Our workshop fits arms for single patients, about 30 a year of this kind. The patient has a paralysed hand after a nerve injury and is deciding on amputation. Before that, the patient must learn to open and close an electric hand with two forearm muscles. We need a myoelectric training hand on a forearm splint, worn while the patient's own hand is still there.

It is a left hand of adult size and natural look. The forearm is 56 mm wide at the wrist and 88 mm wide 190 mm nearer the elbow. The position of the usable muscles differs from patient to patient.

Sessions are indoors, on bare, sweating skin, with real objects: cups, jars, tools. A grip must hold when the muscles relax, without draining the battery. If the hand goes dead on an object, the patient must be able to open it with the other hand alone. The therapist sets the hand's turning angle, takes the hand off for cleaning and changes the battery, all without tools. Charging is done off the body.

| Need | Target |
|---|---|
| Pinch, fingertips against thumb | 100 N |
| Opening at the tips | at least 75 mm |
| Full closing, empty | at most 1.5 s |
| Object held at the fingertips | 1 kg |
| Everything worn | at most 1,100 g |
| Wrist seam to fingertips | at most 135 mm |
| Palm width without thumb | at most 95 mm |
| Hand's axis above forearm's axis | at most 110 mm |
| Gap above own wrist, thumb up | at least 15 mm |
| Turning steps | at most 20°, holding with 1 kg |
| One charge | 300 closings and openings in 2 h |

**Design reasoning**

**Where a second hand can go**

The own hand fills the natural place, so the new one goes in front of it or above it. In front, 1 kg would hang some 180 mm further out and the splint would see about 3 N m instead of 1.3 N m (9.8 N × 0.13 m, fingertips to the splint's front edge). I put it above. The hand's axis then lies 96 mm over the forearm's, and the palm clears the own wrist by about 24 mm.

The 1.3 N m tries to lift the splint's rear. The elbow strap sits about 165 mm behind the front edge, so it pulls 8 N, plus a little for the hand itself. Three straps of 44 mm tape spread that.

The splint is a 3 mm ABS shell draped over a form of the patient's arm, with 3 mm of foam inside, of a grade still to be chosen for sweating skin. A printed nylon post carries a 58 mm tube. Two M4 screws run from inside the shell, up through the post, into an aluminium bar in the tube. The tube would tip about the post's front edge, where 1 kg makes 1.8 N m. At the tube the screws stand about 18 and 31 mm behind that edge, so each takes about 37 N.

**What 100 N asks of one motor**

Index and middle finger turn together on one shaft, and a crossed link drives the thumb the other way. A motor for each side would add mass and a second gear train. In the pinch, each side has an arm of about 60 mm, so the finger shaft needs 100 N × (0.06 + 0.06) m = 12 N m.

The motor is a bought ironless one, 19 × 34 mm, 7.2 V, 10,300 rpm. It gives 11 mN m continuously and 19 mN m at 2.9 A. A full stroke is 49.5°. At 1,123 to 1 the fingers turn at 55°/s, so an empty stroke takes 0.9 s. With 60 % efficiency the peak is 0.019 × 1,123 × 0.6 = 12.8 N m. That is only 7 % above the pinch's need, before the skins take their share. A two-speed gearbox would ease this, but one ratio has nothing to shift.

The pinch exceeds the continuous rating, so it may last only briefly: 2.7 A in 0.82 ohm is 6 W of heat. Something else must hold the grip. A self-locking worm would, but the train has to keep at least 56 % efficiency and such a worm alone falls below half. I use a coil brake: a 1 mm spring wire lies against a hardened 16 mm bore, winds in when the motor drives, and spreads when the fingers push back.

**Gears across a short palm**

Only 45 mm lie between wrist seam and finger pivot. A motor along the hand would fill most of that and need a bevel pair. Laid across the palm, all shafts are parallel and stand between two plates 40 mm apart.

- A 13 to 26 tooth belt joins the motor to a 22 mm gear cartridge beside it. It pulls with under 5 N.
- A friction planetary gives 13 to 1 in one quiet stage. A toothed one with a 15-tooth sun of module 0.4 would need a ring 72 mm across. Each hollow roller must pass 0.018 × 2 / 0.00072 / 3, about 17 N. I reckon 400 N of squeeze, so the grease works at a traction near 0.04 and should give at least 0.07. Each ring is ground last, to its own measured sun and rollers.
- The coil brake follows, then a toothed planetary of 4 to 1.
- A 12/41 spur pair and a 12/38 sector finish the train. At the sector the tooth force is 12.8 N m / 19 mm = 670 N, hence module 1, a 7 mm face and case-hardened steel.

The link pulls with about 660 N. At its eyes 10.5 mm² of steel remain, so 63 MPa. It lies beside the thumb lever and tips it, which loads the nearer of the thumb's bronze bushes with about 1.1 kN, or 51 MPa. Tin bronze takes about 120 MPa at rest but only some 40 MPa turning; if it wears in a test, the lever needs a thicker hub with longer bushes.

Fast shafts run in miniature ball bearings, slow ones in bronze bushes. The plates are 7075 aluminium, and each has all its bores finished from the inner face in one set-up, since gear centres depend on them. At 30 a year, turning, milling and hobbing suit the metal pieces and sintered nylon the covers and pads. Ring and little finger carry no pinch, so they are spring wires that give when knocked.

**Stops, and a dead hand**

There is no encoder. The board's controller, whose program is still to be written, reads motor current, holds it to 2.9 A and ends a run at the pinch; a comparator chops at 3.3 A. At the open end an arm meets a steel post, and I estimate that the running motor hits it with 18 N m. The post is therefore pressed through the plate's full thickness.

To free a dead hand, the wearer pushes a button through the glove at the little finger's edge. Its pin moves 3 mm and unlocks the brake's housing. A catch keeps the button in, so the same hand can go on to open the fingers. A collar round the button keeps a table edge off it.

**The wrist**

A coupling that lets go when turned would come off while the therapist sets the angle. So seven 4 mm balls hold the hand, and a button at the tube's rear frees them. Six sprung balls drop into 24 dimples, 15° apart. At their lowest force of 6 N they hold 6 × 6 N × 22.7 mm = 0.8 N m. One kilogram, 40 mm off the axis, asks 0.4 N m. A four-pole coaxial connector in the centre passes current at any angle.

Turned palm down, the open thumb would reach about 90 mm below the axis, while the own wrist lies only some 65 mm below it. The motor could then drive the thumb into the own hand, which is paralysed and can't draw back. So a tooth on the coupling's plug meets a rim on its socket, and from thumb up the hand turns only 47° toward palm down. The other way it turns 167°, through palm up. Thumb up starts 10° on the safe side, and the open thumb's tip lies 84 mm out from the axis and 15 mm toward the index finger, with 6 mm of flesh round it. At the stop it therefore reaches 84 × sin 37° − 15 × cos 37° + 6 = 45 mm down, 20 mm short of the own wrist. The own hand may stand higher than its wrist, so it must be measured before the stop is fixed.

The rim fills the whole barred arc, so the hand can't be pushed home there either. Plug and socket have unevenly spaced screws and fit only one way round. A twist of 5 N m puts about 190 N on 2.25 mm² of the rim, or 86 MPa, against about 240 MPa at which its aluminium yields.

**Skin, muscle signals and battery**

Two silicone layers, pressed over hand-shaped cores, cover the mechanism and keep dirt out. Two electrodes are bonded to the shell where the muscles are found. Their leads lie flat under a foam facing and go up through the post to a board in the tube. That board gives the electrodes their own regulated supply, away from the motor's surges.

The battery slides onto the splint's outer shoulder and latches. It comes off to be charged; the charger isn't in the model yet. At the current limit a stroke slows to about 1.35 s, so the hardest cycle takes 2 × 1.35 s × 2.9 A = 7.8 A s. Three hundred of them use 650 mAh, and the electronics about 45 mAh more in 2 h. Two 900 mAh cells in series cover that.

**Building and opening it up**

The cartridge is filled from its output end, standing open side up, and the plate on the little finger's side closes it. Only then is the belt tightened, when the rollers steady the sun. Digits and the second plate follow, then base plate, board, wrist plug and skins. For service the skins roll off. In the tube, the leads are long enough for the cap to come out with its board still plugged in.

**Check against the brief**

- Pinch 100 N: not shown. 12.8 N m against 12 on paper hangs on the assumed efficiency, and the skins take some; both are to be tested, and the gear ratio raised if too little is left.
- Opening: met, 88 mm of at least 75.
- Closing: 0.9 s by calculation; to be timed with the glove on.
- 1 kg: the wrist carries it on paper. Straps and screws see 8 N and 37 N from it, but the hand's own weight and the ABS under the screw heads are still to be worked out; comfort to be tested.
- Held grip and dead hand: answered by brake and button; both to be tested at full pinch.
- Mass: about 975 g estimated; to be weighed.
- Hand: met, about 120 mm long when wide open (limit 135) and about 80 mm across (limit 95).
- Axis height and gap: met, 96 mm (at most 110) and 24 mm (at least 15).
- Turning steps: met, 15° (at most 20°), with about twice the holding torque needed.
- Charge: met by calculation with fresh cells, about 700 of 900 mAh.

Weak spots still open: the wrist's stop costs the patient the palm-down grip; the workshop must say whether training can do without it. The electrode leads hang in loops under the hand and can snag until they are shortened and clipped to the splint. There is no slip clutch, so a hard knock on the fingers goes into the gears; what they bear must be worked out, or a clutch added. The friction set must stay together, because its ring fits no other rollers. The two silicone skins are the mechanism's only seal, so wet cleaning must wait for a leak test.

design.py (build123d, millimetres) builds the pieces and their assembly, and ends with product, the parts list, where each made piece names the folder of its shop programs. Its other words: bodies: what moves as one, the first standing still; joins: how the copies of a body hold; joints: a tree, each at 0 in the pose drawn; after: joints that move first; holds_by: the pair that keeps a setting, or hand, or load; stops: copies that meet at the end of a range; loops: pins that close a linkage; couples: gears, screws, belts and cables; followers: pushed along until they touch; springs: their two ends; cables: drawn only; order: each copy with the way it comes from, and how far; show: about six seconds of the product at work; stands: false if it is held, hung or bolted down; planet: wheels on a carrier; pushed: stays until it is moved on; in_place: wound, tied or threaded where it sits; limbs: a latch, tab or flap that bends as part of its piece; yearly: how many are made in a year; spec: the ratings, loads, sizes and flows of such a product; drives: what moves each axis; tools: tool points with their payload. Part 1 of 4:

FILE: design.py
"""Myoelectric training hand on a forearm splint: a left hand with one motor, carried above the wearer's own.

Splint: x toward the elbow, z up. Hand: X toward the fingertips, Y toward its back, Z across the palm toward the
index finger, with the origin in the middle of the wrist seam. Every shaft of the grip lies along the hand's Z.
"""
import math
from functools import cache

from build123d import *


# ---- Splint: seven facets round a tapering forearm, joined by soft bends
SHELL_R, SHELL_TAPER = 33.5, 0.085  # half width at the front edge, and its growth along x
SHELL_Z, SHELL_RISE = 22, 0.053  # height of the forearm's axis, likewise
FACETS = (-90, -60, -30, 0, 30, 60, 90)  # from the top; the outer side of the arm is negative
SHELL_T, SHELL_BEND = 3, 25
SHELL_ENDS, END_LEAN = (6, 195), (7, 12)  # front and rear edge at table height; both lean toward the hand
SHELL_HEM, HEM_R = 11, 4
SHELL_ARCHES = [(-20, 17, 25), (67, 92, 29), (139, 153, 33)]  # from x, to x, height: relief between the strap tabs
LINER_T, LINER_HEM, LINER_ARCHES = 3, 6, [(-20, 23, 16), (196, 230, 22)]
LINER_PAST = (4, 16)  # beyond the shell, front and rear
FACING_T = 1  # of the liner's thickness, the unbroken layer on the skin
WAY_W, WAY_BEND, WAY_FACET, WAY_UP = 3.6, 8, 60, 3  # each electrode's lead lies in a way in the other layer, which ends that far above the middle of that facet
COLLAR_T, COLLAR_HEM = 4, 42
TAB_D, TAB_T, TAB_NECK = 30, 4, (38, 10)  # round pad at the elbow end, on a tongue
TAB_FACET, TAB_X, TAB_DROP = -60, 218, 3
STRAP_W, STRAP_T, STRAP_BEND = 44, 1.5, 9
STRAPS = [(21, 51, 8, 60), (90, 36, 14, 90), (149, 40, 18, 90)]  # front edge under the arm, height of the ends, lean, last facet
PATCH_T, PATCH_R = 1.5, 2
PATCH, PATCH_AT = (38, 12), [(45, 19), (117, 22)]  # hook tape, and its x and z on each side
WINDOW_PATCH, ELECTRODE_AT = (30, 22), (172, 24)  # the third pair lies outside the electrodes, with a window for the trimmer

# ---- Riser bracket, wrist tube and cuff
WRIST_AT, WRIST_PITCH, WRIST_ROLL = (-19, 0, 116.5), 2, 10  # the hand points a little down, its thumb a little outward
TUBE_D, TUBE_WALL, TUBE_L = 58, 3, 111
FOOT_T = 4
FOOT_SIDE = [(28, 80), (78, 48), (87, 48), (95, 90)]  # the foot's outline from the side
POST_X = 70
POST_ROWS = [(52, 54, 46), (67, 44, 30), (78, 37, 19), (88, 37, 21), (99, 42, 40)]  # z, length, width
CUFF_OUTSIDE = [(-0.3, 35), (-6, 34.3), (-24, 32.3), (-44, 30.5), (-56, 30.8), (-65, 32)]  # X, radius
CUFF_INSIDE = [(-67, 31.2), (-67, 29.15), (-17, 29.15), (-15, 31.9), (-0.3, 34)]

# ---- Battery, on the outer shoulder of the splint
BATTERY_X, BATTERY_FACET, BATTERY_TWIST, BATTERY_LIFT = 116, -40, -8, 6
PACK_L, PACK_W, PACK_H, PACK_R, PACK_WALL = 58, 35, 15.5, 5, 1.2
BLOCK_L, HOLDER_W, LID_T = 11, 31, 1.2
PACK_FRONT, PACK_REAR = (BLOCK_L - PACK_L) / 2, (BLOCK_L + PACK_L) / 2
DISH, DISH_X = (20, 0.4), -11.5  # for the thumb: diameter and depth
SEAM, SEAM_X = (0.8, 0.3), 28.5  # round the pack's rear end: width and depth
BLOCK_NOTCH, BLOCK_NOTCH_AT = 3.5, (-26.5, 16, 14)  # a round pit in the block's upper edge

# ---- Skin of the hand
WRIST_R, GLOVE_T, INNER_T, GLOVE_PLAY = 35, 1.2, 2, 0.25  # the glove grips at the wrist and lies easy beyond it
# palm rows: X, palmar Y, dorsal Y, ulnar Z, radial Z, fullness, depth of the grooves on the back
PALM = [(6, -37.5, 36, -37, 37.5, 2.2, 0), (14, -43, 36, -39, 42, 2.45, 0.5), (29, -38, 35.5, -41, 41, 2.7, 3.5), (43, -23, 33.5, -38, 39, 3.1, 5)]
# digit rows from root to tip: X, Y, Z of the centre, half depth, half width
INDEX = [(59, 18, 27, 11, 9.5), (71, 18, 27, 11, 9.2), (85, 15.5, 26.5, 11.2, 9.2), (98, 6.5, 25, 10, 8.8), (106, -2, 24, 9.2, 8.4), (112.5, -8.5, 23, 6.5, 6.5)]
MIDDLE = [(61, 19, 8, 12, 9.5), (72, 19.5, 8, 11, 8.9), (86, 16, 7.5, 11, 8.9), (98, 6.5, 7, 9.7, 8.5), (106.5, -2.5, 6.5, 8.7, 8), (112, -10.5, 6, 5.5, 5.5)]
RING = [(56, 19, -10, 12, 9), (66, 19, -10, 10, 8.4), (79, 14.5, -10, 10, 8.4), (90, 5.5, -10, 8.5, 7.9), (98, -3.5, -10, 7.7, 7.4), (104, -11, -10, 5.5, 5.5)]
LITTLE = [(51, 15, -26, 11, 9), (59, 13, -26.5, 9, 7.7), (68, 8, -26.5, 8.5, 7.5), (77, 1, -26, 7.5, 7), (83, -6, -26, 7, 6.7), (87, -12, -25.5, 5.5, 5.5)]
THUMB = [(29, -42, 17, 17, 16.5), (41, -53, 16, 10.5, 11.5), (50.5, -63, 15.5, 11, 10.7), (59.5, -70, 15, 9.7, 9.7), (66, -74.5, 15, 6.5, 6.5)]
INNER_COLLAR = [(-14, 30.8, 28.2), (-10, 31.4, 28.2), (-6, 32.5, 30), (0, 33.8, 31.7)]  # X, outside and inside radius

# ---- Fits: a hole has its drill's or reamer's size, and the shaft takes the play or the press
RUN, PRESS, EDGE = 0.04, 0.04, 0.3
K5, M5, N7, DOWEL_PRESS = 0.005, 0.008, 0.01, 0.02  # over size in a ball bearing, under size round it, and under size round a bought pin
SLIP = 0.03  # over size round a bought shaft or pin, to run on it or be bonded
PRINT_GAP = 0.25
CLEAR = {2: 2.4, 3: 3.4, 4: 4.5}  # clearance holes for metric screws
TAP_DRILL = {2: 1.6, 3: 2.5, 4: 3.3, 5: 4.2}
PITCH = {2: 0.4, 3: 0.5, 4: 0.7, 5: 0.8}
STANDING, HANGING = (Align.CENTER, Align.CENTER, Align.MIN), (Align.CENTER, Align.CENTER, Align.MAX)
SINK = 2.24  # head of a countersunk screw, in diameters (ISO 10642)

# ---- Gearing, from the motor to the fingers
BELT_PITCH, BELT_TEETH, BELT_W, BELT_LAND, BELT_BACK = 2, 42, 3, 0.254, 0.38  # GT2 belt
MOTOR_PULLEY_TEETH, SUN_PULLEY_TEETH = 13, 26
FRICTION_SUN_D, ROLLER_D, ROLLER_BORE, ROLLER_L, ROLLER_PIN_D = 1.44, 7.92, 5.7, 5.6, 3
# The hollow rollers give as springs and press with 400 N each: the pinch uses a traction of 0.041, of the 0.07 that the grease gives at least.
# Each ring is ground last, to its measured sun, rollers and seat, which holds that force within a tenth
ROLLER_SQUEEZE = 0.02  # before the ring is pressed in
RING_BORE = FRICTION_SUN_D + 2 * (ROLLER_D - ROLLER_SQUEEZE)
PLANET_M, SUN_TEETH, PLANET_TEETH, PLANET_L, PLANET_BORE, PLANET_PIN_D = 0.4, 15, 15, 4.2, 3, 2
RING_TEETH = SUN_TEETH + 2 * PLANET_TEETH
WHEEL_M, PINION_TEETH, WHEEL_TEETH, WHEEL_T = 0.7, 12, 41, 4.7
SECTOR_M, SECTOR_TEETH, SECTOR_T = 1, 38, 7
SHIFT, BACKLASH = 0.3, 0.08  # on both pinions, and off their wheels; in modules
FRICTION_RATIO = 1 + RING_BORE / FRICTION_SUN_D
PLANET_RATIO = 1 + RING_TEETH / SUN_TEETH
RATIO = SUN_PULLEY_TEETH / MOTOR_PULLEY_TEETH * FRICTION_RATIO * PLANET_RATIO * WHEEL_TEETH * SECTOR_TEETH / PINION_TEETH ** 2  # 1123
EFFICIENCY = 0.6
MOTOR_RPM, MOTOR_RATED, MOTOR_PEAK = 10300, 0.011, 0.019  # without load; N m, the peak at the 2.9 A to which the control board holds it
GRIP_RANGE = (-15, 34.5)  # from 88 mm open; the tips meet at 31, and the pinch ends the run with their skin squeezed to half between the pads
SHUT_STOP = 36  # beyond the pinch and the levers' give: it keeps the bare pads apart when the skin is off
PINCH = 100  # N at the pads, at which the controller stops the motor: 2.7 A, which a flat pack still drives through the hot winding


def toward(start, length, angle):
    return start[0] + length * math.cos(math.radians(angle)), start[1] + length * math.sin(math.radians(angle))


def length(steps):
    return sum(step[1] for step in steps)


def bearing_of(a, b):
    return math.degrees(math.atan2(b[1] - a[1], b[0] - a[0]))


# ---- Where the shafts stand in the palm
CARTRIDGE_AT, BELT_SPAN, MOTOR_WAY, WHEEL_WAY, FINGER_WAY = (8, 6), 22.11, -88, -22, 38
MOTOR_AT = toward(CARTRIDGE_AT, BELT_SPAN, MOTOR_WAY)
TAKE_UP = 0.25  # the motor slides so far each way along the belt, and is screwed tight under a pull of 8 N
WHEEL_SPAN = WHEEL_M * (PINION_TEETH + WHEEL_TEETH) / 2
LAYSHAFT_AT = toward(CARTRIDGE_AT, WHEEL_SPAN, WHEEL_WAY)
FINGER_AT = toward(LAYSHAFT_AT, SECTOR_M * (PINION_TEETH + SECTOR_TEETH) / 2, FINGER_WAY)
THUMB_AT = (25.5, -20.5)
FINGER_CRANK, THUMB_CRANK = (10.5, 181), (10, -11)  # length and angle; the link crosses between the pivots
LINK_TOP, LINK_FOOT = toward(FINGER_AT, *FINGER_CRANK), toward(THUMB_AT, *THUMB_CRANK)
LINK_L = math.dist(LINK_TOP, LINK_FOOT)
SECTOR_PIN, THUMB_PIN = toward((0, 0), FINGER_CRANK[0], FINGER_CRANK[1] - FINGER_WAY - 180), toward((0, 0), *THUMB_CRANK)
ROLLERS_AT = [toward((0, 0), (FRICTION_SUN_D + RING_BORE) / 4, a) for a in (60, 180, 300)]
PLANETS_AT = [toward((0, 0), PLANET_M * (SUN_TEETH + PLANET_TEETH) / 2, a) for a in (0, 120, 240)]
RELEASE_R, RELEASE_WAY, NOTCHES, NOTCH_D = 14, 22, 6, 5.7
RELEASE_AT = toward(CARTRIDGE_AT, RELEASE_R, RELEASE_WAY)
ANCHOR_AT = (35, 4.5)

# ---- Levels across the palm, along the hand's Z
ULNAR_Z, ULNAR_T, RADIAL_Z, RADIAL_T = -17, 5, 23, 4  # inner faces of the two chassis plates
RECESS = 1  # both plates centre the cartridge
HOUSING_Z, PULLEY_Z, BELT_Z = ULNAR_Z - RECESS, -27.8, -26.1
ROLLER_Z, DRIVER_Z, COIL_Z, OUTPUT_Z = -17.3, -11.6, -7.9, -9
RING_GEAR_Z, PLANET_Z, CARRIER_Z, HEAD_Z = 1.3, 4.5, 9, 13
MIDDLE_Z, LINK_Z, SECTOR_Z, WHEEL_Z = -0.1, 7.4, 10.5, 17.7
INDEX_Z = SECTOR_Z + SECTOR_T
SPRING_Z, HOOK_NECK = 3.9, (2.5, 4.2)

# ---- Chassis
BASE_D, BASE_X, BASE_T, TENON, SLOT_PLAY = 58, -14, 5, 1, 0.06
SEAT_X = BASE_X + BASE_T - TENON  # where the plates stand in the base plate's slots
BASE_BOSS, COAX_D = (16, 3.5), 12
# X, Y and corner radius round each plate
ULNAR_OUTLINE = [(SEAT_X, 18, 0), (SEAT_X, -18, 0), (-4, -18, 4), (5, -24.5, 8), (32, -26, 7), (41, -3, 20), (54, 15, 6), (46, 21.5, 6), (12, 19, 20), (-4, 18, 20)]
RADIAL_OUTLINE = [(SEAT_X, 9, 0), (SEAT_X, -9, 0), (14, -9, 6), (20.5, -29, 6), (33.5, -24, 6), (35, -4, 10), (53.5, 13.5, 5.8), (46, 22.5, 5.8), (30, 15, 15), (6, 19, 10), (-4, 9, 4)]
ULNAR_WINDOWS, RADIAL_WINDOWS = [((32, -11), 7), ((32.5, 14), 7)], [((25, -10.5), 7), ((34.5, 7.5), 7)]  # lightening holes, and their diameter
FOOT_L, FOOT_H = 6.5, 5.5  # the radial plate's foot
PLATE_SCREWS = [(y, ULNAR_Z - ULNAR_T / 2) for y in (-14.5, 14.5)] + [(y, RADIAL_Z - 2.7) for y in (-5.5, 5.5)]  # Y, Z
PLATE_SLOTS = [(ULNAR_Z - ULNAR_T / 2, ULNAR_T), (RADIAL_Z + (RADIAL_T - FOOT_H) / 2, RADIAL_T + FOOT_H)]  # Z, width
RIM_GROOVE = (56, 2)  # the inner hand's collar draws into it
BASE_PLATE = [(BASE_BOSS[0] - RUN, BASE_BOSS[1]), (BASE_D, (BASE_T - RIM_GROOVE[1]) / 2), RIM_GROOVE, (BASE_D, (BASE_T - RIM_GROOVE[1]) / 2)], [(COAX_D, BASE_BOSS[1] + BASE_T)]
EDGE_THREAD, PILLAR_THREAD, HEAD_THREAD, DISC_THREAD, RAIL_THREAD = 7.5, 7, 5.8, 6.5, 7.8  # tapped depths
BUSH_D, BUSH_BORE, BUSH_L, BUSH_FLANGE = 7, 5, 3.3, (9, 0.5)
JOURNAL = BUSH_BORE - RUN - PRESS / 2  # a bush closes as it is pressed in
FLOAT = BUSH_FLANGE[1] + 0.1  # from a plate to the shoulder that runs against its bush

# ---- Turned pieces: (diameter, length) of each step from the piece's origin, outside and then inside
CARTRIDGE_D, SPIGOT_D, BACKLOCK_D = 22, 19.5, 16
BEARINGS = {"683": (3, 7, 3, 4.3), "618/4": (4, 9, 2.5, 5.2), "618/6": (6, 13, 3.5, 8)}  # bore, outside, width, inner ring
BACKLOCK_RACE, OUTPUT_RACE = BEARINGS["618/4"][2], BEARINGS["618/6"][2]
FINGER_HEX, WHEEL_HEX, CARRIER_HEX, OUTPUT_HEX, HEX_PLAY = 8, 8, 5, 3.4, 0.04  # across flats; retaining compound fills the play
BUSH = [BUSH_FLANGE, (BUSH_D + PRESS, BUSH_L)], [(BUSH_BORE, BUSH_L + BUSH_FLANGE[1])]
SUN_LEAD = (1.5, 0.1)  # length and drop of the taper that spreads the rollers
FRICTION_SUN = [(3 + K5, HOUSING_Z - PULLEY_Z), (4.2, 0.5), (FRICTION_SUN_D, ROLLER_L + 0.2 + SUN_LEAD[0])], []
ROLLER, ROLLER_EDGE = ([(ROLLER_D, ROLLER_L)], [(ROLLER_BORE, ROLLER_L)]), 0.1
ROLLER_BUSH = [(ROLLER_BORE - 0.1, ROLLER_L)], [(ROLLER_PIN_D + SLIP, ROLLER_L)]  # its play lets the roller spring
RING_L = ROLLER_L + 0.2
FRICTION_RING = [(SPIGOT_D + 0.02, RING_L)], [(RING_BORE, RING_L)]
WASHER_D, WASHER_BORE, WASHER_T = 19.3, 5.5, 0.61
HOUSING = ([(CARTRIDGE_D - RUN, 1.1), (24.4, 1.9), (CARTRIDGE_D - RUN, 16.1), (SPIGOT_D - RUN, 2.9)],  # 0.2 of end float
           [(SPIGOT_D, 6.5), (BACKLOCK_D, 11.1), (14, 1.2), (9 - N7, BACKLOCK_RACE), (7.8, 0.7)])  # the coil stops on the step, and the dogs reach on past it
DRIVER_D, DRIVER_T, DRIVER_FLANGE, DRIVER_HOLE, DOG_R, DOG_H = 14, 2.5, (15.2, 0.5), 2, (3.5, 6.2), 9.6
DRIVER_SWELL = 0.06  # the ring opens so much as it is pressed on, and the rollers' pins are pressed in under it
DRIVER_RING = [(BACKLOCK_D - RUN - DRIVER_SWELL, 2.6)], [(DRIVER_D, 2.6)]
CARRIER_PIN_L, STEADY = 8, 18  # of the rollers' and the planets' pins; degrees to each side of the driver's third, idle dog
DOG_BACK, TANG, TANG_PLAY = 96, 33, 0.35  # degrees from 0 to the backs of the driver's dogs, and from 180 to the coil's tangs; gap beside a tang
COIL_WIRE, COIL_PITCH, COIL_TURNS, TANG_BEND, TANG_L = 1, 1.02, 7, 1.5, 2
COIL_R, COIL_FREE = (BACKLOCK_D - COIL_WIRE) / 2 + 0.01, 50  # out of its bore it unwinds so many degrees, and is 0.3 larger
COIL_SWEEP = 360 * COIL_TURNS - 2 * TANG - 2 * math.degrees(math.asin(TANG_BEND / (COIL_R - TANG_BEND)))
OUTPUT = [(13.4, DOG_H - 0.1), (5.2, 0.3)], []
OUTPUT_HUB = 2 * DOG_R[0] - RUN
SUN_GEAR = [(4 + M5, length(OUTPUT[0])), (4 + M5, BACKLOCK_RACE), (4.9, 1), (PLANET_M * (SUN_TEETH + 2), 4.5)], []
PLANET = [(PLANET_M * (PLANET_TEETH + 2), PLANET_L)], [(PLANET_BORE, PLANET_L)]
PLANET_BUSH = [(PLANET_BORE - SLIP, PLANET_L)], [(PLANET_PIN_D + SLIP, PLANET_L)]
RING_GEAR = [(CARTRIDGE_D, 14.2)], [(SPIGOT_D, 3), (PLANET_M * (RING_TEETH - 1.5), 4.6), (SPIGOT_D, 6.6)]
CARRIER = [(17, 3.7), (8, 0.3)], []
GEAR_HEAD = [(SPIGOT_D - RUN, 2.5), (CARTRIDGE_D - RUN, RADIAL_Z + RECESS - HEAD_Z - 2.5)], [(13 - N7, OUTPUT_RACE), (11, RADIAL_Z + RECESS - HEAD_Z - OUTPUT_RACE)]
HEAD_WINDOW, HEAD_SCREWS = (15.5, 4.3), [toward((0, 0), 8.2, a) for a in (115, 180, 245)]  # the wheel's way in: radius, and height of its sill
OUTPUT_PINION = [(6 + M5, 3.9), (6 + M5, OUTPUT_RACE), (7, 1), (WHEEL_M * (PINION_TEETH + 2 + 2 * SHIFT), 5.3), (7, 0.6), (JOURNAL, 3.5)], []
LAYSHAFT = [(JOURNAL, 3.9), (8, 26.8), (SECTOR_M * (PINION_TEETH + 2 + 2 * SHIFT), 7.3), (9.3, WHEEL_T), (JOURNAL, 3.9)], []
WHEEL = [(WHEEL_M * (WHEEL_TEETH + 2 - 2 * SHIFT), WHEEL_T)], []
WHEEL_HOLES = (6, 4, 9.2)  # count, diameter, radius
FINGER_SHAFT_Z = -29.5
STOP_T, STOP_ARM, STOP_HORN = 4.5, (12, 3.5), (9.2, 2.5, 16)  # length and half width of each; degrees from the post to the horn
FINGER_SHAFT = [(JOURNAL, ULNAR_Z + FLOAT - FINGER_SHAFT_Z), (9.3, STOP_T), (9.3, 10.3), (11, 1.5), (9.3, RADIAL_Z - FLOAT - MIDDLE_Z), (JOURNAL, 3.9)], []
FINGER_FLATS = 1, 4  # the steps that are milled to hexagons
LEVER_T, LINK_T = 4, 3
LEVER_HUB, LEVER_RISE, LEVER_STEPS = 4.9, 5.4, (7, 11)  # a finger lever is cranked past the radial plate
MIDDLE_SPACER = [(11.5, SECTOR_Z - MIDDLE_Z - LEVER_HUB)], [(9.5, SECTOR_Z - MIDDLE_Z - LEVER_HUB)]
PILLAR_Z = ULNAR_Z - ULNAR_T + 0.2
THUMB_BUSH_D, THUMB_BORE, THUMB_BUSH_EDGE = 8, 6.5, 0.25
PILLAR_EDGE = 0.1  # its shoulders bear flat on the plates, outside the lead-ins of their holes
THUMB_BUSH = [BUSH_FLANGE, (THUMB_BUSH_D + PRESS, BUSH_L)], [(THUMB_BORE, BUSH_L + BUSH_FLANGE[1])]
PILLAR = [(BUSH_BORE - RUN, ULNAR_T - 0.2), (8, SECTOR_Z - FLOAT - ULNAR_Z), (THUMB_BORE - RUN - PRESS / 2, RADIAL_Z - SECTOR_Z + FLOAT), (BUSH_BORE - RUN, RADIAL_T - 0.2)], []
THUMB_SPACER = [(8.5, RADIAL_Z - SECTOR_Z - SECTOR_T - FLOAT)], [(THUMB_BORE, RADIAL_Z - SECTOR_Z - SECTOR_T - FLOAT)]
LINK_PIN_D, LINK_EYE, LINK_W = 4, 8, 3.6  # its shank passes the layshaft's teeth as the hand opens
LINK_BORE = 4.5
LINK_PIN = [(6.5, 0.8), (LINK_BORE - RUN, LINK_T + 0.2), (LINK_PIN_D + 0.03, 6)], []  # hardened and ground; the link's eyes run on it in grease
SPRING_PIN = [(4.5, 0.8), HOOK_NECK, (6.5, 1.3), *LINK_PIN[0][1:]], []  # a link pin with a neck for the spring's hook
POST_SEAT, POST_D, POST_H = 7, 9, 6  # the foot of the spring's anchor is the post that stops the hand both ways
POST_PRESS = 0.05  # its seat grips through the whole plate, against the blow of the running motor
ANCHOR = [(POST_SEAT + POST_PRESS, ULNAR_T + EDGE), (POST_D, POST_H), (4.5, SPRING_Z - HOOK_NECK[1] / 2 - ULNAR_Z - POST_H), HOOK_NECK, (4.5, 0.8)], []
POST_REACH, POST_WAY = math.dist(FINGER_AT, ANCHOR_AT), bearing_of(FINGER_AT, ANCHOR_AT)
STOP_WAY = POST_WAY - math.degrees(math.asin((STOP_ARM[1] + POST_D / 2) / POST_REACH)) + GRIP_RANGE[0]
POST_SHUT = POST_WAY - STOP_WAY + SHUT_STOP  # degrees from the arm to the post as the horn meets it
RETURN_SPRING = dict(wire=0.5, outer=4, active_coils=30, free_length=21.5)  # inside its hooks; 0.8 N with the hand shut, 5.3 N open
RELEASE_TRAVEL, RELEASE_Z = 3, -32.4
RELEASE_PIN = [(3 - 0.06, ULNAR_Z - RELEASE_Z), (NOTCH_D - 0.1, 2)], []  # its collar stands in a notch of the housing's flange; its stem clears the flange by 0.3
BUTTON_D, BUTTON_L, BUTTON_NECK, BUTTON_RIM = 7.5, ULNAR_Z - ULNAR_T - RELEASE_TRAVEL - RELEASE_Z, (5.9, 3.2), 1.3
RELEASE_BUTTON = [(BUTTON_D, BUTTON_L - BUTTON_NECK[1] - BUTTON_RIM), BUTTON_NECK, (BUTTON_D, BUTTON_RIM)], [(3, 3), (4.3, BUTTON_L - 3)]
RELEASE_SPRING = dict(wire=0.4, outer=4, active_coils=5, free_length=10.2)  # 3 to 6.5 N
CATCH_T, CATCH_TRAVEL, CATCH_REBATE = 4, (BUTTON_D - BUTTON_NECK[0]) / 2, (1.2, BUTTON_RIM + 0.15)  # the button's rim goes into the rebate
CATCH_LIP, CATCH_BACK, CATCH_BAR, CATCH_TAB = -BUTTON_D / 2, -7.75, (4, 8), (12, 8, 10.5)  # about the button: Y of lip and back, X of the bar, X and Y of the tab
CATCH = [(-2.2, CATCH_LIP, 0.5), (-2.2, CATCH_BACK, 0.5), (CATCH_BAR[1], CATCH_BACK, 0.5), (CATCH_BAR[1], CATCH_TAB[1], 1.7), (*CATCH_TAB[:2], 1),
         (*CATCH_TAB[::2], 1), (CATCH_BAR[0], CATCH_TAB[2], 1), (CATCH_BAR[0], CATCH_LIP, 1.7)]
CATCH_WALL, CATCH_FITTED, CATCH_SPRING = 1.5, 6, dict(wire=0.3, outer=3.5, active_coils=6, free_length=10)  # 1.3 to 1.7 N
MOTOR_D, MOTOR_L, MOTOR_BOSS, MOTOR_SHAFT = 19, 34, (7, 1.5), (3, 9.3)
RETURN_FITTED = math.dist(ANCHOR_AT, LINK_FOOT) + HOOK_NECK[0]  # the hooks bear on the far sides of the necks
RELEASE_FITTED = ULNAR_Z - ULNAR_T - RELEASE_Z - RELEASE_BUTTON[1][0][1]
BEARING_LIP = 5.8
ULNAR_BORES = [(LAYSHAFT_AT, BUSH_D), (FINGER_AT, BUSH_D), (THUMB_AT, BUSH_BORE), (RELEASE_AT, 3), (ANCHOR_AT, POST_SEAT)]  # reamed
RADIAL_BORES = [(LAYSHAFT_AT, BUSH_D), (FINGER_AT, BUSH_D), (CARTRIDGE_AT, BUSH_D), (THUMB_AT, BUSH_BORE)]
MOTOR_TAGS = [(-3, -1), (-3, -5)]
MOTOR_SCREWS = [toward((0, 0), 6.5, a) for a in (90, 210, 330)]
MOTOR_HOLE, MOTOR_SINK, MOTOR_SLOT = 2.6, (4.5, 2), 2  # room for the take-up: screw hole (ISO 273 coarse), its counterbore, and the depth of the boss's slot
PULLEY_FACE, TOOTH_GAP = 3.4, (1.2, 0.75)  # a gap's width and depth
MOTOR_PULLEY_D, SUN_PULLEY_D = (round(BELT_PITCH * teeth / math.pi - 2 * BELT_LAND, 2) for teeth in (MOTOR_PULLEY_TEETH, SUN_PULLEY_TEETH))
MOTOR_PULLEY = [(6, 3), (9, 0.7), (MOTOR_PULLEY_D, PULLEY_FACE)], [(MOTOR_SHAFT[0] + SLIP, 7.1)]  # bonded flush with the shaft's end
SUN_PULLEY = [(17.6, 1.5), (SUN_PULLEY_D, PULLEY_FACE), (4.2, 1.9)], [(BEARINGS["683"][0] + SLIP, 6.8)]  # bonded with its hub on the bearing's inner ring
BELT_ROOM, BELT_WALL, BELT_CORNER = 0.4, 0.9, 0.5  # of the cover over the belt
BELT_SCREWS, BELT_EAR = [(-2.5, -7), (19.5, -7), (21, 17.5)], (6, 3.2)
RELEASE_GUARD, RELEASE_GUARD_R = (21, 19, 11), 34  # the collar round the button takes a fingertip: outside, inside, height, and its rim's radius about the wrist's axis

# ---- Digits: X, Y and half depth along each lever
FINGER_LEVER = [(*FINGER_AT, 6.5), (61, 17.3, 4.7), (72, 18, 5.2), (85, 15, 5.5), (93, 9.8, 4.7), (98.5, 5.2, 2.6), (105, -1, 1.8)]
THUMB_LEVER = [(*THUMB_AT, 6.5), (31, -40, 5.7), (40.6, -52.7, 5.4), (46.6, -59.1, 4.2), (51.5, -63.3, 2.8), (57, -67.8, 1.8)]
FINGER_HOLES, THUMB_HOLES = (4, 5, 6, 4), (7, 7)  # lightening holes at the inner points
# A pad fills the tip of its digit, on the lever's last length: radius of its mouth and of its round end, how far apart they are, and its Z beside that length's middle
FINGER_PAD, THUMB_PAD, PAD_PLAY, TIP_T = (4.5, 4.15, 10.4, -0.25), (6.5, 5, 10.3, 1), 0.15, 3
SECTOR_SPAN, SECTOR_HUB = [k * 360 / SECTOR_TEETH for k in (-2.4, 4.5)], 7.5  # seven teeth, counted from the one in mesh
WIRE_D, WIRE_HOLE, WIRE_BEND = 2, 2.1, 15
LOOP_R, LOOP_PITCH = 4, 2.1  # at the knuckle, where the wire gives
RING_WIRE, LITTLE_WIRE = (15, 735, [(13, 46), (19, 13), (19, 0)]), (9.5, 753, [(9, 43), (14, 13), (13.5, 0)])  # root, degrees of loop, then each leg and the bend after it
RING_WIRE_AT, LITTLE_WIRE_AT = Pos(0, 0, -5.8), Pos(0, 0, -23.8) * Rot(0, 0, -25) * Rot(0, -3, 0)  # X lies along their holes in the finger shaft
WIRE_HOLES = [Pos(0, 0, -FINGER_SHAFT_Z) * Rot(0, 0, -FINGER_WAY) * place * Rot(0, 90, 0) for place in (RING_WIRE_AT, LITTLE_WIRE_AT)]
WIRE_PAD = (2.8, 3, 8)  # radius of its mouth and of its round end, and how far the wire goes in

# ---- Wrist: a 50 mm coupling with a ball ring
PLUG_BORE, SOCKET_BORE, BALL_D, BALLS, BALL_Z = 30, 36.5, 4, 7, 9.3  # depths count from the base plate's back
PLUG = [(50, 3), (SOCKET_BORE - 0.06, 16.5)], [(BASE_BOSS[0], BASE_BOSS[1]), (PLUG_BORE, 13), (31.4, 1.3), (PLUG_BORE, 1.7)]  # groove for a DIN 472 30 x 1.2 circlip
BALL_R, BALL_HOLE, DRILL_POINT = (PLUG_BORE + BALL_D) / 2, 4.1, 118
BALL_MOUTH, BALL_LIP = 3.8, 0.5  # the seat's drill stops that short of the outside; from 0.2 shallow to 0.3 deep the wrist locks and the ball stays in
PLUG_SCREWS = [toward((0, 0), 11.5, a) for a in (90, 200, 330)]  # uneven, so that the plug's tooth can't get to the wrong side
DETENTS, DETENT_R, DIMPLE_D, PLUNGERS = 24, 22.7, 2.4, 6
TURN_RANGE = (-167, 47)  # just past the dimples at -165 and 45; beyond, toward palm down, the open thumb could reach the wearer's own hand
TURN_TOOTH, TURN_RIM = 5, (25.3, 26.2, 2.7)  # the tooth's half width in degrees, on the plug's flange; radii and height of the socket's rim, which it meets
PLUNGERS_AT = [toward((0, 0), DETENT_R, 360 * k / PLUNGERS) for k in range(PLUNGERS)]
SLEEVE_Z, SLEEVE_TRAVEL = 7.3, 3.8
SLEEVE = [(PLUG_BORE - 0.08, 4.5), (26.4, 3.4), (PLUG_BORE - 0.08, 1.3)], [(24, 7.7), (COAX_D + 0.6, 1.5)]
SLEEVE_RAMP = (SLEEVE[0][0][0] - SLEEVE[0][1][0]) / 2  # at 45 degrees out of its groove
SLEEVE_SPRING = dict(wire=1, outer=15.5, active_coils=3, free_length=16)
SLEEVE_FITTED = SLEEVE_Z + SLEEVE[1][0][1] - BASE_BOSS[1]
SOCKET_Z = 3.2
SOCKET_SEAT = (52.7, 18.3)  # bored in the tube
SOCKET = [(SOCKET_SEAT[0] - 0.1, SOCKET_SEAT[1])], [(SOCKET_BORE, 4.75), (38.3, 3.2), (SOCKET_BORE, 10.35)]
SOCKET_SCREW_Z, SOCKET_SCREWS = 13, (45, 150, 225, 315)  # uneven, like the plug's
PLUNGER_L, PLUNGER_BALL, PLUNGER_STROKE, PLUNGER_SET, PLUNGER_IN = 12, 3, 0.9, 0.05, 0.08  # screwed in until its ball is pressed back in a dimple
COAX_L, COAX_PIN, COAX_FLANGE = 19.5, (5, 17), (16, 4)
PRONG_R, PRONG, PRONG_HOLE = 9.6, (2.6, 17.5), 3  # of the fork that pushes the lock sleeve; with the hand off it goes in 10
FORK_LEG, FORK_BUTTON, FORK_WALL, FORK_GAP = (3.5, 5), (18, 17), 1.2, 0.5  # the gap lies before its prongs, and its button as far under the cap's face
FORK_Z = SLEEVE_Z + sum(long for _, long in SLEEVE[0]) + FORK_GAP
FORK_L, FORK_GUIDE = SOCKET_Z + TUBE_L - FORK_GAP - FORK_Z, 12.5
SUNK = 0.25  # the tube's screw heads lie this far under its outside
DISC_T, DISC_PILOT, DISC_SCREWS = 3, 1.5, [toward((0, 0), 21.5, a) for a in (23, 203)]
DISC = [(SOCKET_BORE - RUN, DISC_PILOT), (50.6, DISC_T)], [(COAX_D + 0.1, DISC_PILOT + DISC_T)]

# ---- Boards, electrodes and the fixings of the splint
BOARD, BOARD_T, BOARD_AT = (34, 30), 1, (11, 20, 0)  # the control board lies in the back of the hand
BOARD_SCREW_X, RAIL_Z = (-10.5, 6), 12
BOARD_HOLES = [(x, y) for x in BOARD_SCREW_X for y in (-RAIL_Z, RAIL_Z)]
RAIL_W, RAIL_END, RAIL_SCREW_Y = 6, 23, 14
RAIL_SCREWS = [(RAIL_SCREW_Y, z) for z in (-RAIL_Z, RAIL_Z)]
COVER_R, COVER_T, COVER_L, COVER_SEAT = 28.4, 1, 26, 3
BUTTON_AT, BOARD_NOTCH = (-3, -5.7), (4.5, 6)  # the notch clears the sector
GUARD_D, GUARD_Z = (11, 9), (4, 8.3)  # a collar round the stop button takes a hard press, and shows the finger where it is
SWITCH_BODY, SWITCH_STEM, SWITCH_TRAVEL = (6, 6, 5.5), (3.5, 10), 1.5
HEADERS = {4: (13, -2.2), 2: (13, 9.2)}  # poles, and where each Molex Pico-Lock 1.5 header stands on the board
HEADER_L, HEADER_H, POLE = 6.1, 2, 1.5
JUNCTION, JUNCTION_HOLES, JUNCTION_ARM = (20, 44), [(-6, -17), (-6, 17)], (30, 7, 7.5)  # the board on which the splint's leads meet, and the cap's arms under it
ARM_INSERT = (3, 4)  # heat-set in each arm: diameter and length
JUNCTION_AT = Location(Plane((0, -10, -19), x_dir=(0, 0, -1), z_dir=(0, -1, 0)))  # in the cap, over the fork
JUNCTION_HEADERS = {"open": (3, (6, -16.1)), "battery": (2, (6, -6.1)), "wrist": (4, (6, 4.6)), "close": (3, (6, 16.1))}  # poles and place
ELECTRODE, ELECTRODE_R, ELECTRODE_WALL, ELECTRODE_BACK, ELECTRODE_FACE = (27, 18, 5.4), 3, 1.1, 0.8, 1
ELECTRODE_BOARD, ELECTRODE_BOARD_Z, TRIMMER_AT = (24.4, 15.4), 2.4, (8.3, 4.3)
TRIMMER_HOLE, TRIMMER_BOSS = 3, 5  # the hollow boss finds its hole in the shell
LEAD_D, CORE_D, CORE_PITCH = 1.9, 0.9, 1
LEAD_X, LEAD_Y, LEAD_SLOT = (-10.3, -8.5, -6.7), 4.5, (3.4, 1.2)  # the lead's pads on the amplifier, and its way through the housing's wall
CONTACT, CONTACT_X, CONTACT_HOLE = [(6, 0.8), (1.5, 4.3)], (-8.5, 0, 8.5), 1.7
CELL, CELL_X, PACK_BOARD, PIN_Y, PIN_Z = (48, 30, 6), 8, (28, 10), (-7, 7), 7.5
CELL_PADS = [(x, y) for y in (-2.8, 2.8) for x in ((-10, 10) if y < 0 else (10, -10))]  # minus and plus of each cell, on the pack board
PIN_D, PIN_L = 3, 4.8
CORD_AT = (-3, 3.5)  # Y and Z of the hole in the pack's back for its pull cord
WIRE_OD, LEAD_BORE, LEAD_WAY = 1.1, 3.6, Pos(-26, 10.8, -2.9) * Rot(0, 0, 12)  # the battery's leads leave under the pack
DOVETAIL = (13, 16, 2)  # neck, foot, depth
LATCH = (18, 8, (1.8, 1), 1)  # length, width, thickness at root and tip, barb
POST_SCREW_X, FOOT_SCREW, HOLDER_SCREW_X = (73, 86), (22, 5.35, 67), (-12, 8)  # a foot screw's angle from the top, its head's height and its x
HOLDER_SUNK = (0.5, 0.15)  # under the floor of the dovetail
INSERT_D, INSERT_L, INSERT_DEPTHS = 4, 3, (5, 5, 3, 3)  # heat-set in the shell, this far under the heads of those four screws
RISER_X, RISER_Z, RISER_D, RISER_BEND = 59, 72, 8, 8  # the leads' way through the post
STIFFENER, STIFFENER_X = (39, 18, 10.5), -102.5
CAP, CAP_WALL = (TUBE_D - 2 * TUBE_WALL - 2 * PRINT_GAP, 5), 1.5
CAP_SCREW_Z, CAP_BOSS, CAP_THREAD = 5.5, 9, 7  # one screw holds the cap on the stiffener's end
TIE, TIE_HEAD, TIE_Z = (7.2, 5, 2.5), (4, 4.5, 3.7), 6.3


# ======== Frames and forms
def facet(angle, out=0.0, x=0.0):
    """The plane of the shell's outside at that angle from the top, moved out; its origin lies at x."""
    s, c = math.sin(math.radians(angle)), math.cos(math.radians(angle))
    slope, r = SHELL_TAPER + SHELL_RISE * c, SHELL_R + SHELL_TAPER * x
    return Plane((x, r * s, SHELL_Z + SHELL_RISE * x + r * c), x_dir=(1, slope * s, slope * c), z_dir=(-slope, s, c)).offset(out)


def on_side(side, x, z, out=0.0):
    """A frame on the upright facet of one side, with its Z pointing out."""
    plane = facet(90 * side, out, x)
    return Pos(0, 0, z - plane.origin.Z) * plane.location


def hem(angle, out, z):
    """A square cut through the sheet on that facet, level at height z; its Z points up the facet."""
    plane = facet(angle, out)
    level = Vector(0, 0, 1).cross(plane.z_dir).normalized()
    up = plane.z_dir.cross(level)
    return Plane(plane.origin + up * (z - plane.origin.Z) / up.Z, x_dir=level, z_dir=up)


def leaning(x, lean):
    """A cut across the arm that passes x at table height and leans toward the elbow."""
    return Plane((x, 0, 0), z_dir=(math.cos(math.radians(lean)), 0, -math.sin(math.radians(lean))))


@cache
def arm_form(out, facets=FACETS, floor=None):
    """The form that sheets are draped on, grown by out; with a floor it closes under the arm, as a strap does."""
    low = -20 if floor is None else floor
    with BuildPart() as form:
        with Locations((110, 0, low)):
            Box(260, 160, 130, align=(Align.CENTER, Align.CENTER, Align.MIN))
        for angle in facets:
            split(bisect_by=facet(angle, out), keep=Keep.BOTTOM)
        folds = [e for e in form.edges() if e.length > 200 and low + 1 < e.center().Z < low + 129]
        if folds:
            fillet(folds, SHELL_BEND + out)
        if floor is not None:
            fillet([e for e in form.edges() if e.length > 200 and e.center().Z < low + 1], STRAP_BEND + STRAP_T - floor)
    return form.part


def side_outline(hem, arches):
    """What stays of a draped sheet, seen from the side: a hem with rounded arches in it."""
    points = [(-30, 120), (-30, hem)] + [p for a, b, z in arches for p in ((a, hem), (a, z), (b, z), (b, hem))] + [(250, hem), (250, 120)]
    with BuildSketch(Plane.XZ) as outline:
        Polygon(*points, align=None)
        for a, b, z in arches:
            fillet([v for v in outline.vertices() if v.X in (a, b) and v.Y == z], min(0.4 * (b - a), z - hem - HEM_R - 1))
        fillet([v for v in outline.vertices() if v.Y == hem], HEM_R)
    return outline.sketch


HAND = Location(Plane(WRIST_AT, x_dir=(-1, 0, 0), z_dir=(0, 0, 1))) * Rot(0, WRIST_PITCH, 0) * Rot(-WRIST_ROLL, 0, 0)
TUBE = HAND * Rot(WRIST_ROLL, 0, 0)  # the same axis, upright
BATTERY = facet(BATTERY_FACET, BATTERY_LIFT, BATTERY_X).location * Rot(0, 0, BATTERY_TWIST)
BASE = Location(Plane((BASE_X, 0, 0), x_dir=(0, 1, 0), z_dir=(1, 0, 0)))  # in the hand
WRIST = BASE * Rot(180, 0, 0)
TUBE_FRONT = HAND * WRIST * Pos(0, 0, SOCKET_Z)
TUBE_FLOOR = TUBE * Pos(STIFFENER_X, 0, TUBE_WALL - TUBE_D / 2)
SITES = [on_side(side, *ELECTRODE_AT) * Rot(0, 0, 180 * (side < 0)) for side in (-1, 1)]  # both electrodes have their leads upward
ELECTRODES = [site * Pos(0, 0, -SHELL_T) * Rot(180, 0, 0) for site in SITES]
TRIMMERS = [site * Pos(*TRIMMER_AT) for site in SITES]
POST_SCREWS = [facet(0, -SHELL_T, x).location * Rot(180, 0, 0) for x in POST_SCREW_X]
FOOT_SCREWS = [facet(side * FOOT_SCREW[0], *FOOT_SCREW[1:]).location for side in (-1, 1)]
HOLDER_SCREWS = [Pos(x, 0, -DOVETAIL[2] - PRINT_GAP - sunk) for x, sunk in zip(HOLDER_SCREW_X, HOLDER_SUNK)]  # in the holder
INSERTS = [place * Pos(0, 0, -depth) for place, depth in zip(FOOT_SCREWS + [BATTERY * place for place in HOLDER_SCREWS], INSERT_DEPTHS)]
CAP_AT = TUBE_FRONT * Pos(0, 0, TUBE_L - CAP[1])
CAP_REACH = TUBE_L + SOCKET_Z - BASE_X + STIFFENER_X - STIFFENER[0] / 2  # from the tube's end to the stiffener
CAP_THREAD_AT = Pos(-STIFFENER[0] / 2, 0, CAP_SCREW_Z) * Rot(0, -90, 0)  # in the stiffener
CAP_SCREW = TUBE_FLOOR * CAP_THREAD_AT * Pos(0, 0, CAP_REACH)
RISER = Pos(RISER_X, 0, WRIST_AT[2] - TUBE_D / 2)


# ======== The hand's skin: a net of hoops, smoothed into bicubic patches
def palm_hoop(x, y0, y1, z0, z1, n=2, groove=0):
    """Eighteen points, from the index finger's side over the back; every second one on the back lies in a groove."""
    points = []
    for k in range(18):
        s, c = math.sin(math.radians(10 + 20 * k)), math.cos(math.radians(10 + 20 * k))
        r = (abs(s) ** n + abs(c) ** n) ** (-1 / n)
        points.append(Vector(x, (y0 + y1 + (y1 - y0) * r * s) / 2 - groove * (k in (2, 4, 6)), (z0 + z1 + (z1 - z0) * r * c) / 2))
    return points


def slack(count):
    """How much wider than its surface a round hoop of so many points is."""
    return 3 / (2 + math.cos(2 * math.pi / count))


def digit_hoops(rows, count, first):
    hoops = []
    for k, (x, y, z, deep, wide) in enumerate(rows):
        a, b = rows[max(k - 1, 0)], rows[min(k + 1, len(rows) - 1)]
        back = Vector(a[1] - b[1], b[0] - a[0], 0).normalized()
        turns = [math.radians(first + 360 * i / count) for i in range(count)]
        hoops.append([Vector(x, y, z) + (back * deep * math.sin(t) + Vector(0, 0, wide * math.cos(t))) * slack(count) for t in turns])
    return hoops


def hand_net(collar):
    """Points and quads: round collar, palm, four fingers from the knuckle hoop, and the thumb from a window in the palm."""
    points, quads = [], []

    def hoop(ring):
        points.extend(ring)
        return list(range(len(points) - len(ring), len(points)))

    def band(a, b, window=()):
        quads.extend((a[k], b[k], b[(k + 1) % len(a)], a[(k + 1) % len(a)]) for k in range(len(a)) if k not in window)
        return b

    fingers = [digit_hoops(rows, 6, 30) for rows in (INDEX, MIDDLE, RING, LITTLE)]
    roots = [finger[0] for finger in fingers]
    back = [roots[0][0], *(p for a, b in zip(roots, roots[1:]) for p in (a[1], (a[2] + b[0]) / 2)), roots[3][1], roots[3][2]]
    front = [roots[0][5], *(p for a, b in zip(roots, roots[1:]) for p in (a[4], (a[3] + b[5]) / 2)), roots[3][4], roots[3][3]]
    rounds = [(x, *(way * r * slack(18) for way in (-1, 1, -1, 1))) for x, r in collar]
    rings = [hoop(palm_hoop(*row)) for row in rounds + PALM] + [hoop(back + front[::-1])]
    for a, b in zip(rings, rings[1:]):
        band(a, b, range(13, 17) if a in rings[-4:-2] else ())
    for k, finger in enumerate(fingers):
        t = rings[-1][2 * k:2 * k + 3] + rings[-1][15 - 2 * k:18 - 2 * k]
        for ring in finger[1:]:
            t = band(t, hoop(ring))
        quads += [(t[0], t[5], t[4], t[1]), (t[1], t[4], t[3], t[2])]
    a, b, c = rings[-4:-1]
    t = [b[17], *c[17:12:-1], b[13], *a[13:18]]
    for ring in digit_hoops(THUMB, 12, 0):
        t = band(t, hoop(ring))
    tip = Vector(THUMB[-1][:3]) * 1.3 - Vector(THUMB[-2][:3]) * 0.3
    ridge = [t[0], *hoop([tip + Vector(0, 0, k * THUMB[-1][4] / 2.5) for k in (1, 0, -1)]), t[6]]
    for k in range(4):
        quads += [(ridge[k], ridge[k + 1], t[k + 2], t[k + 1]), (ridge[k], t[11 - k], t[10 - k], ridge[k + 1])]
    return points, quads


def smoothed(points, quads):
    """Where each point of the net lands, its normal, and the sixteen poles of each quad but those of the first band."""
    fans = [[] for _ in points]
    for q in quads:
        for k in range(4):
            fans[q[k]].append(q[k:] + q[:k])
    near = {(v, q[1]): (points[v] * len(fan) + (points[q[1]] + points[q[3]]) * 2 + points[q[2]]) / (len(fan) + 5) for v, fan in enumerate(fans) for q in fan}
    other = {(v, q[3]): near[v, q[1]] for v, fan in enumerate(fans) for q in fan}
    edge = {key: (near[key] + other[key]) / 2 for key in near if key in other}
    land = [sum((near[v, q[1]] for q in fan), Vector()) / len(fan) if fan else points[v] for v, fan in enumerate(fans)]
    normals = [sum(((near[v, q[1]] - land[v]).cross(near.get((v, q[3]), land[v]) - land[v]) for q in fan), Vector()) for v, fan in enumerate(fans)]
    poles = [[[land[a], edge[a, d], edge[d, a], land[d]], [edge[a, b], near[a, b], near[d, a], edge[d, c]],
              [edge[b, a], near[b, c], near[c, d], edge[c, d]], [land[b], edge[b, c], edge[c, b], land[c]]] for a, b, c, d in quads[18:]]
    return land, normals, poles


@cache
def skin(depth, collar=None, play=0.0):
    """The faces of the hand's surface, depth under the glove's outside; collar gives X and radius of its round end."""
    collar = collar or ((0, WRIST_R - depth),)
    mouth, after = collar[0], (*collar, PALM[0])[1]
    points, quads = hand_net([(2 * mouth[0] - after[0], mouth[1]), *collar])
    first = 18 * (len(collar) + 1)
    land, normals, poles = smoothed(points, quads)
    goal = [p - n * (depth + play) / (n.length or 1) for p, n in zip(land[first + 18:], normals[first + 18:])]
    points[first:first + 18] = [p - Vector(0, p.Y, p.Z).normalized() * depth for p in points[first:first + 18]]
    for _ in range(4):
        land = smoothed(points, quads)[0]
        points[first + 18:] = [p + g - q for p, g, q in zip(points[first + 18:], goal, land[first + 18:])]
    return [Face.make_bezier_surface(p) for p in smoothed(points, quads)[2]]


def closed(outside, inside=()):
    """The solid between two skins, or within one, shut by a flat face at the wrist."""
    rims = [Wire([face.edges().sort_by(Axis.X)[0] for face in faces[:18]]) for faces in (outside, inside) if faces]
    return Solid(Shell([*outside, *inside, Face(rims[0], rims[1:])]))


GLOVE_SKINS = (0,), (GLOVE_T,)
INNER_SKINS = (GLOVE_T - 0.05, tuple((x, r) for x, r, _ in INNER_COLLAR), GLOVE_PLAY + 0.05), (GLOVE_T + INNER_T, tuple((x, r) for x, _, r in INNER_COLLAR))


# ======== Sketches that several pieces share
def flank(steps, way, edge=EDGE):
    """The (radius, z) corners of a stepped outside (way 1) or bore (way -1), with every proud corner chamfered."""
    points, z = [], 0
    for k, (d, long) in enumerate(steps):
        drops = [way * (d - steps[j][0]) / 2 if 0 <= j < len(steps) else 9 for j in (k - 1, k + 1)]
        a, b = (max(min(edge, drop / 2, long / 4, d / 10), 0) for drop in drops)
        points += [(d / 2 - way * a, z)] * (a > 0) + [(d / 2, z + a), (d / 2, z + long - b)] + [(d / 2 - way * b, z + long)] * (b > 0)
        z += long
    return points


def half_section(outside, bore, edge=EDGE):
    """The section of a turned piece, to revolve about Z."""
    inside = flank(bore, -1, edge) if bore else [(0, 0), (0, length(outside))]
    with BuildSketch(Plane.XZ) as section:
        Polygon(*flank(outside, 1, edge), *inside[::-1], align=None)
    return section.sketch


def tooth_outline(module, teeth, shift=0.0, addendum=1.0, dedendum=1.25, backlash=BACKLASH):
    """For each involute tooth its two flanks as points, with the first tooth on +X."""
    pitch = module * teeth / 2
    base, root, tip = pitch * math.cos(math.radians(20)), pitch + module * (shift - dedendum), pitch + module * (shift + addendum)
    involute = lambda r: math.sqrt(max(r / base, 1) ** 2 - 1) - math.acos(min(base / r, 1))
    half = module * (math.pi / 2 + 2 * shift * math.tan(math.radians(20)) - backlash) / (2 * pitch) + involute(pitch)
    side = [(r, math.degrees(half - involute(r))) for r in (root + (tip - root) * k / 5 for k in range(6))]
    return [[[toward((0, 0), r, 360 * k / teeth + way * a) for r, a in side[::-way]] for way in (-1, 1)] for k in range(teeth)]

def gear(z, *form, **more):
    """The outline of a spur gear at height z."""
    flanks = [side for tooth in tooth_outline(*form, **more) for side in tooth]
    with BuildSketch(Plane.XY.offset(z)) as outline:
        with BuildLine():
            for side, following in zip(flanks, flanks[1:] + flanks[:1]):
                Spline(*side)
                Line(side[-1], following[0])
        make_face()
    return outline.sketch


def gaps(z, *form):
    """What the hob takes out of a blank."""
    with BuildSketch(Plane.XY.offset(z)) as rim:
        Circle(form[0] * (form[1] / 2 + 2))
    return rim.sketch - gear(z, *form)


def hexagon(flats, z=0.0, turn=0.0):
    with BuildSketch(Plane.XY.offset(z)) as outline:
        RegularPolygon(flats / 2, 6, major_radius=False, rotation=turn)
    return outline.sketch


def hex_flats(flats, z):
    """What the mill takes off a shaft to leave a hexagon that slips into a broached hole."""
    with BuildSketch(Plane.XY.offset(z)) as ring:
        Circle(flats)
        RegularPolygon((flats - HEX_PLAY) / 2, 6, major_radius=False, mode=Mode.SUBTRACT)
    return ring.sketch


def rounded_outline(corners, z=0.0):
    with BuildSketch(Plane.XY.offset(z)) as outline:
        Polygon(*[c[:2] for c in corners], align=None)
        for x, y, r in corners:
            if r:
                fillet(outline.vertices().sort_by_distance((x, y, 0))[0], r)
    return outline.sketch


def web(a, b):
    """Corners of the web between two circles (x, y, radius), tangent to both."""
    way = math.degrees(math.atan2(b[1] - a[1], b[0] - a[0]))
    side = math.degrees(math.acos((a[2] - b[2]) / math.dist(a[:2], b[:2])))
    return [toward(c, c[2], way + s * side) for c, s in ((a, -1), (b, -1), (b, 1), (a, 1))]


def hull(a, b):
    """Two circles (x, y, radius) and the web between them."""
    with BuildSketch() as outline:
        Polygon(*web(a, b), align=None)
        for x, y, r in (a, b):
            with Locations((x, y)):
                Circle(r)
    return outline.sketch


def about(origin, points):
    return [(p[0] - origin[0], p[1] - origin[1], *p[2:]) for p in points]


def pad_seat(spine, z):
    """Where a lever's last length begins, with its X toward the tip."""
    return Pos(*spine[-2][:2], z) * Rot(0, 0, bearing_of(*spine[-2:]))


def lever_outline(spine, holes, lug=None):
    """A digit about its pivot: circles along the spine with webs between them, drilled light."""
    circles = about(spine[0], spine)
    with BuildSketch() as outline:
        for a, b in [*zip(circles, circles[1:]), *([(circles[0], lug)] if lug else [])]:
            add(hull(a, b))
        for (x, y, _), d in zip(circles[1:], holes):
            with Locations((x, y)):
                Circle(d / 2, mode=Mode.SUBTRACT)
    return outline.sketch


def dog(z, radii, a, b):
    """A piece of a ring between two angles."""
    with BuildSketch(Plane.XY.offset(z)) as outline:
        with BuildLine():
            arcs = [CenterArc((0, 0), r, a, b - a) for r in radii]
            for end in (0, 1):
                Line(arcs[0] @ end, arcs[1] @ end)
        make_face()
    return outline.sketch


def tang_ways(start):
    """The room between the backlock's dogs in which the coil's tangs stand, from that radius out."""
    with BuildSketch() as ways:
        with PolarLocations(start + BACKLOCK_D / 4, 2, 180 - TANG, 2 * TANG, endpoint=True):
            Rectangle(BACKLOCK_D / 2, COIL_WIRE + 2 * TANG_PLAY)
    return ways.sketch


def pitch_d(teeth):
    return BELT_PITCH * teeth / math.pi


def sink_r(m):
    return SINK * m / 2 + 0.05


def radial(angle, r, z):
    """A frame on a cylinder about Z, with its own Z pointing out."""
    return Rot(0, 0, angle) * Pos(r, 0, z) * Rot(0, 90, 0)


# ======== Skin
def make_glove():
    with BuildPart() as glove:
        add(closed(*(skin(*layer) for layer in GLOVE_SKINS)))
    return glove.part


def make_inner_hand():
    with BuildPart() as inner:
        add(closed(*(skin(*layer) for layer in INNER_SKINS)))
    return inner.part


# ======== Chassis
def make_base_plate():
    """Z runs from its back toward the fingers, X along the hand's Y."""
    with BuildPart() as plate:
        revolve(Pos(0, 0, -BASE_BOSS[1]) * half_section(*BASE_PLATE), Axis.Z)
        for z, wide in PLATE_SLOTS:
            with Locations((0, z, BASE_T)):
                Box(BASE_D + 2, wide + SLOT_PLAY, 2 * TENON, mode=Mode.SUBTRACT)
        with Locations(*[Pos(y, z) * Rot(180, 0, 0) for y, z in PLATE_SCREWS + RAIL_SCREWS]):
            CounterSinkHole(CLEAR[3] / 2, sink_r(3), BASE_T, 90)
        with Locations(*[(x, -y) for x, y in PLUG_SCREWS]):
            Hole(3 / 2)
    return plate.part


def motor_slot():
    """Guides the motor's boss along the belt."""
    with BuildSketch() as slot:
        with Locations(MOTOR_AT):
            SlotCenterToCenter(2 * TAKE_UP, MOTOR_BOSS[0] + SLOT_PLAY, rotation=MOTOR_WAY)
    return slot.sketch


def make_ulnar_plate():
    """Carries the motor and the cartridge's fast end; its inner face is z = 0."""
    with BuildPart() as plate:
        extrude(rounded_outline(ULNAR_OUTLINE, -ULNAR_T), ULNAR_T, dir=(0, 0, 1))
        with Locations(CARTRIDGE_AT):
            Hole(CARTRIDGE_D / 2, RECESS)
            Hole((BEARINGS["683"][1] - N7) / 2, RECESS + BEARINGS["683"][2])
        for at, d in ULNAR_BORES:
            with Locations(at):
                CounterSinkHole(d / 2, d / 2 + EDGE, ULNAR_T, 90)
        for at, d in ULNAR_WINDOWS + [(CARTRIDGE_AT, BEARING_LIP), (MOTOR_AT, MOTOR_BOSS[0])]:
            with Locations(at):
                Hole(d / 2)
        extrude(motor_slot(), MOTOR_SLOT, dir=(0, 0, -1), mode=Mode.SUBTRACT)
        with Locations(Pos(*MOTOR_AT, -ULNAR_T) * Rot(180, 0, 0)):
            with Locations(*[(x, -y) for x, y in MOTOR_SCREWS]):
                CounterBoreHole(MOTOR_HOLE / 2, MOTOR_SINK[0] / 2, MOTOR_SINK[1], ULNAR_T)
        with Locations(*BELT_SCREWS):
            Hole(2 / 2)
        with Locations(*[Pos(SEAT_X, y, z - ULNAR_Z) * Rot(0, -90, 0) for y, z in PLATE_SCREWS[:2]]):
            Hole(3 / 2, EDGE_THREAD)
            Hole(TAP_DRILL[3] / 2, EDGE_THREAD + 1.5)
    return plate.part


def make_radial_plate():
    """Carries the cartridge's slow end; its inner face is z = 0."""
    with BuildPart() as plate:
        extrude(rounded_outline(RADIAL_OUTLINE), RADIAL_T, dir=(0, 0, 1))
        with Locations((SEAT_X, 0, 0)):
            Box(FOOT_L, 2 * RADIAL_OUTLINE[0][1], FOOT_H, align=(Align.MIN, Align.CENTER, Align.MAX))
        with Locations(CARTRIDGE_AT):
            Cylinder(CARTRIDGE_D / 2, 2 * RECESS, mode=Mode.SUBTRACT)
        for at, d in RADIAL_BORES:
            with Locations(Pos(*at, RECESS * (at == CARTRIDGE_AT)) * Rot(180, 0, 0)):
                CounterSinkHole(d / 2, d / 2 + EDGE, RADIAL_T, 90)
        for at, d in RADIAL_WINDOWS:
            with Locations(at):
                Hole(d / 2)
        with Locations(Pos(*CARTRIDGE_AT, RADIAL_T) * Rot(0, 0, WHEEL_WAY)):
            with Locations(*HEAD_SCREWS):
                CounterSinkHole(CLEAR[2] / 2, sink_r(2), RADIAL_T, 90)
        with Locations(*[Pos(SEAT_X, y, z - RADIAL_Z) * Rot(0, -90, 0) for y, z in PLATE_SCREWS[2:]]):
            Hole(3 / 2, FOOT_L)
    return plate.part


def make_bush():
    with BuildPart() as bush:
        revolve(half_section(*BUSH), Axis.Z)
    return bush.part


def make_thumb_bush():
    with BuildPart() as bush:
        revolve(half_section(*THUMB_BUSH, edge=THUMB_BUSH_EDGE), Axis.Z)
    return bush.part


def make_thumb_pillar():
    """The thumb's pivot, which also ties the two plates together."""
    with BuildPart() as pillar:
        revolve(half_section(*PILLAR, edge=PILLAR_EDGE), Axis.Z)
        with Locations(Rot(180, 0, 0), Pos(0, 0, length(PILLAR[0]))):
            Hole(3 / 2, PILLAR_THREAD)
            Hole(TAP_DRILL[3] / 2, PILLAR_THREAD + 1.5)
    return pillar.part


def make_thumb_spacer():
    with BuildPart() as spacer:
        revolve(half_section(*THUMB_SPACER), Axis.Z)
    return spacer.part


def make_spring_anchor():
    with BuildPart() as anchor:
        revolve(half_section(*ANCHOR), Axis.Z)
    return anchor.part


# ======== Belt stage
def pulley(section, teeth, k):
    """Its step k has the teeth."""
    with BuildPart() as wheel:
        revolve(half_section(*section, edge=0.15), Axis.Z)
        with BuildSketch(Plane.XY.offset(length(section[0][:k]))):
            with PolarLocations(section[0][k][0] / 2, teeth):
                SlotOverall(2 * TOOTH_GAP[1], TOOTH_GAP[0])
        extrude(amount=PULLEY_FACE, mode=Mode.SUBTRACT)
    return wheel.part


def make_motor_pulley():
    return pulley(MOTOR_PULLEY, MOTOR_PULLEY_TEETH, 2)


def make_sun_pulley():
    return pulley(SUN_PULLEY, SUN_PULLEY_TEETH, 1)
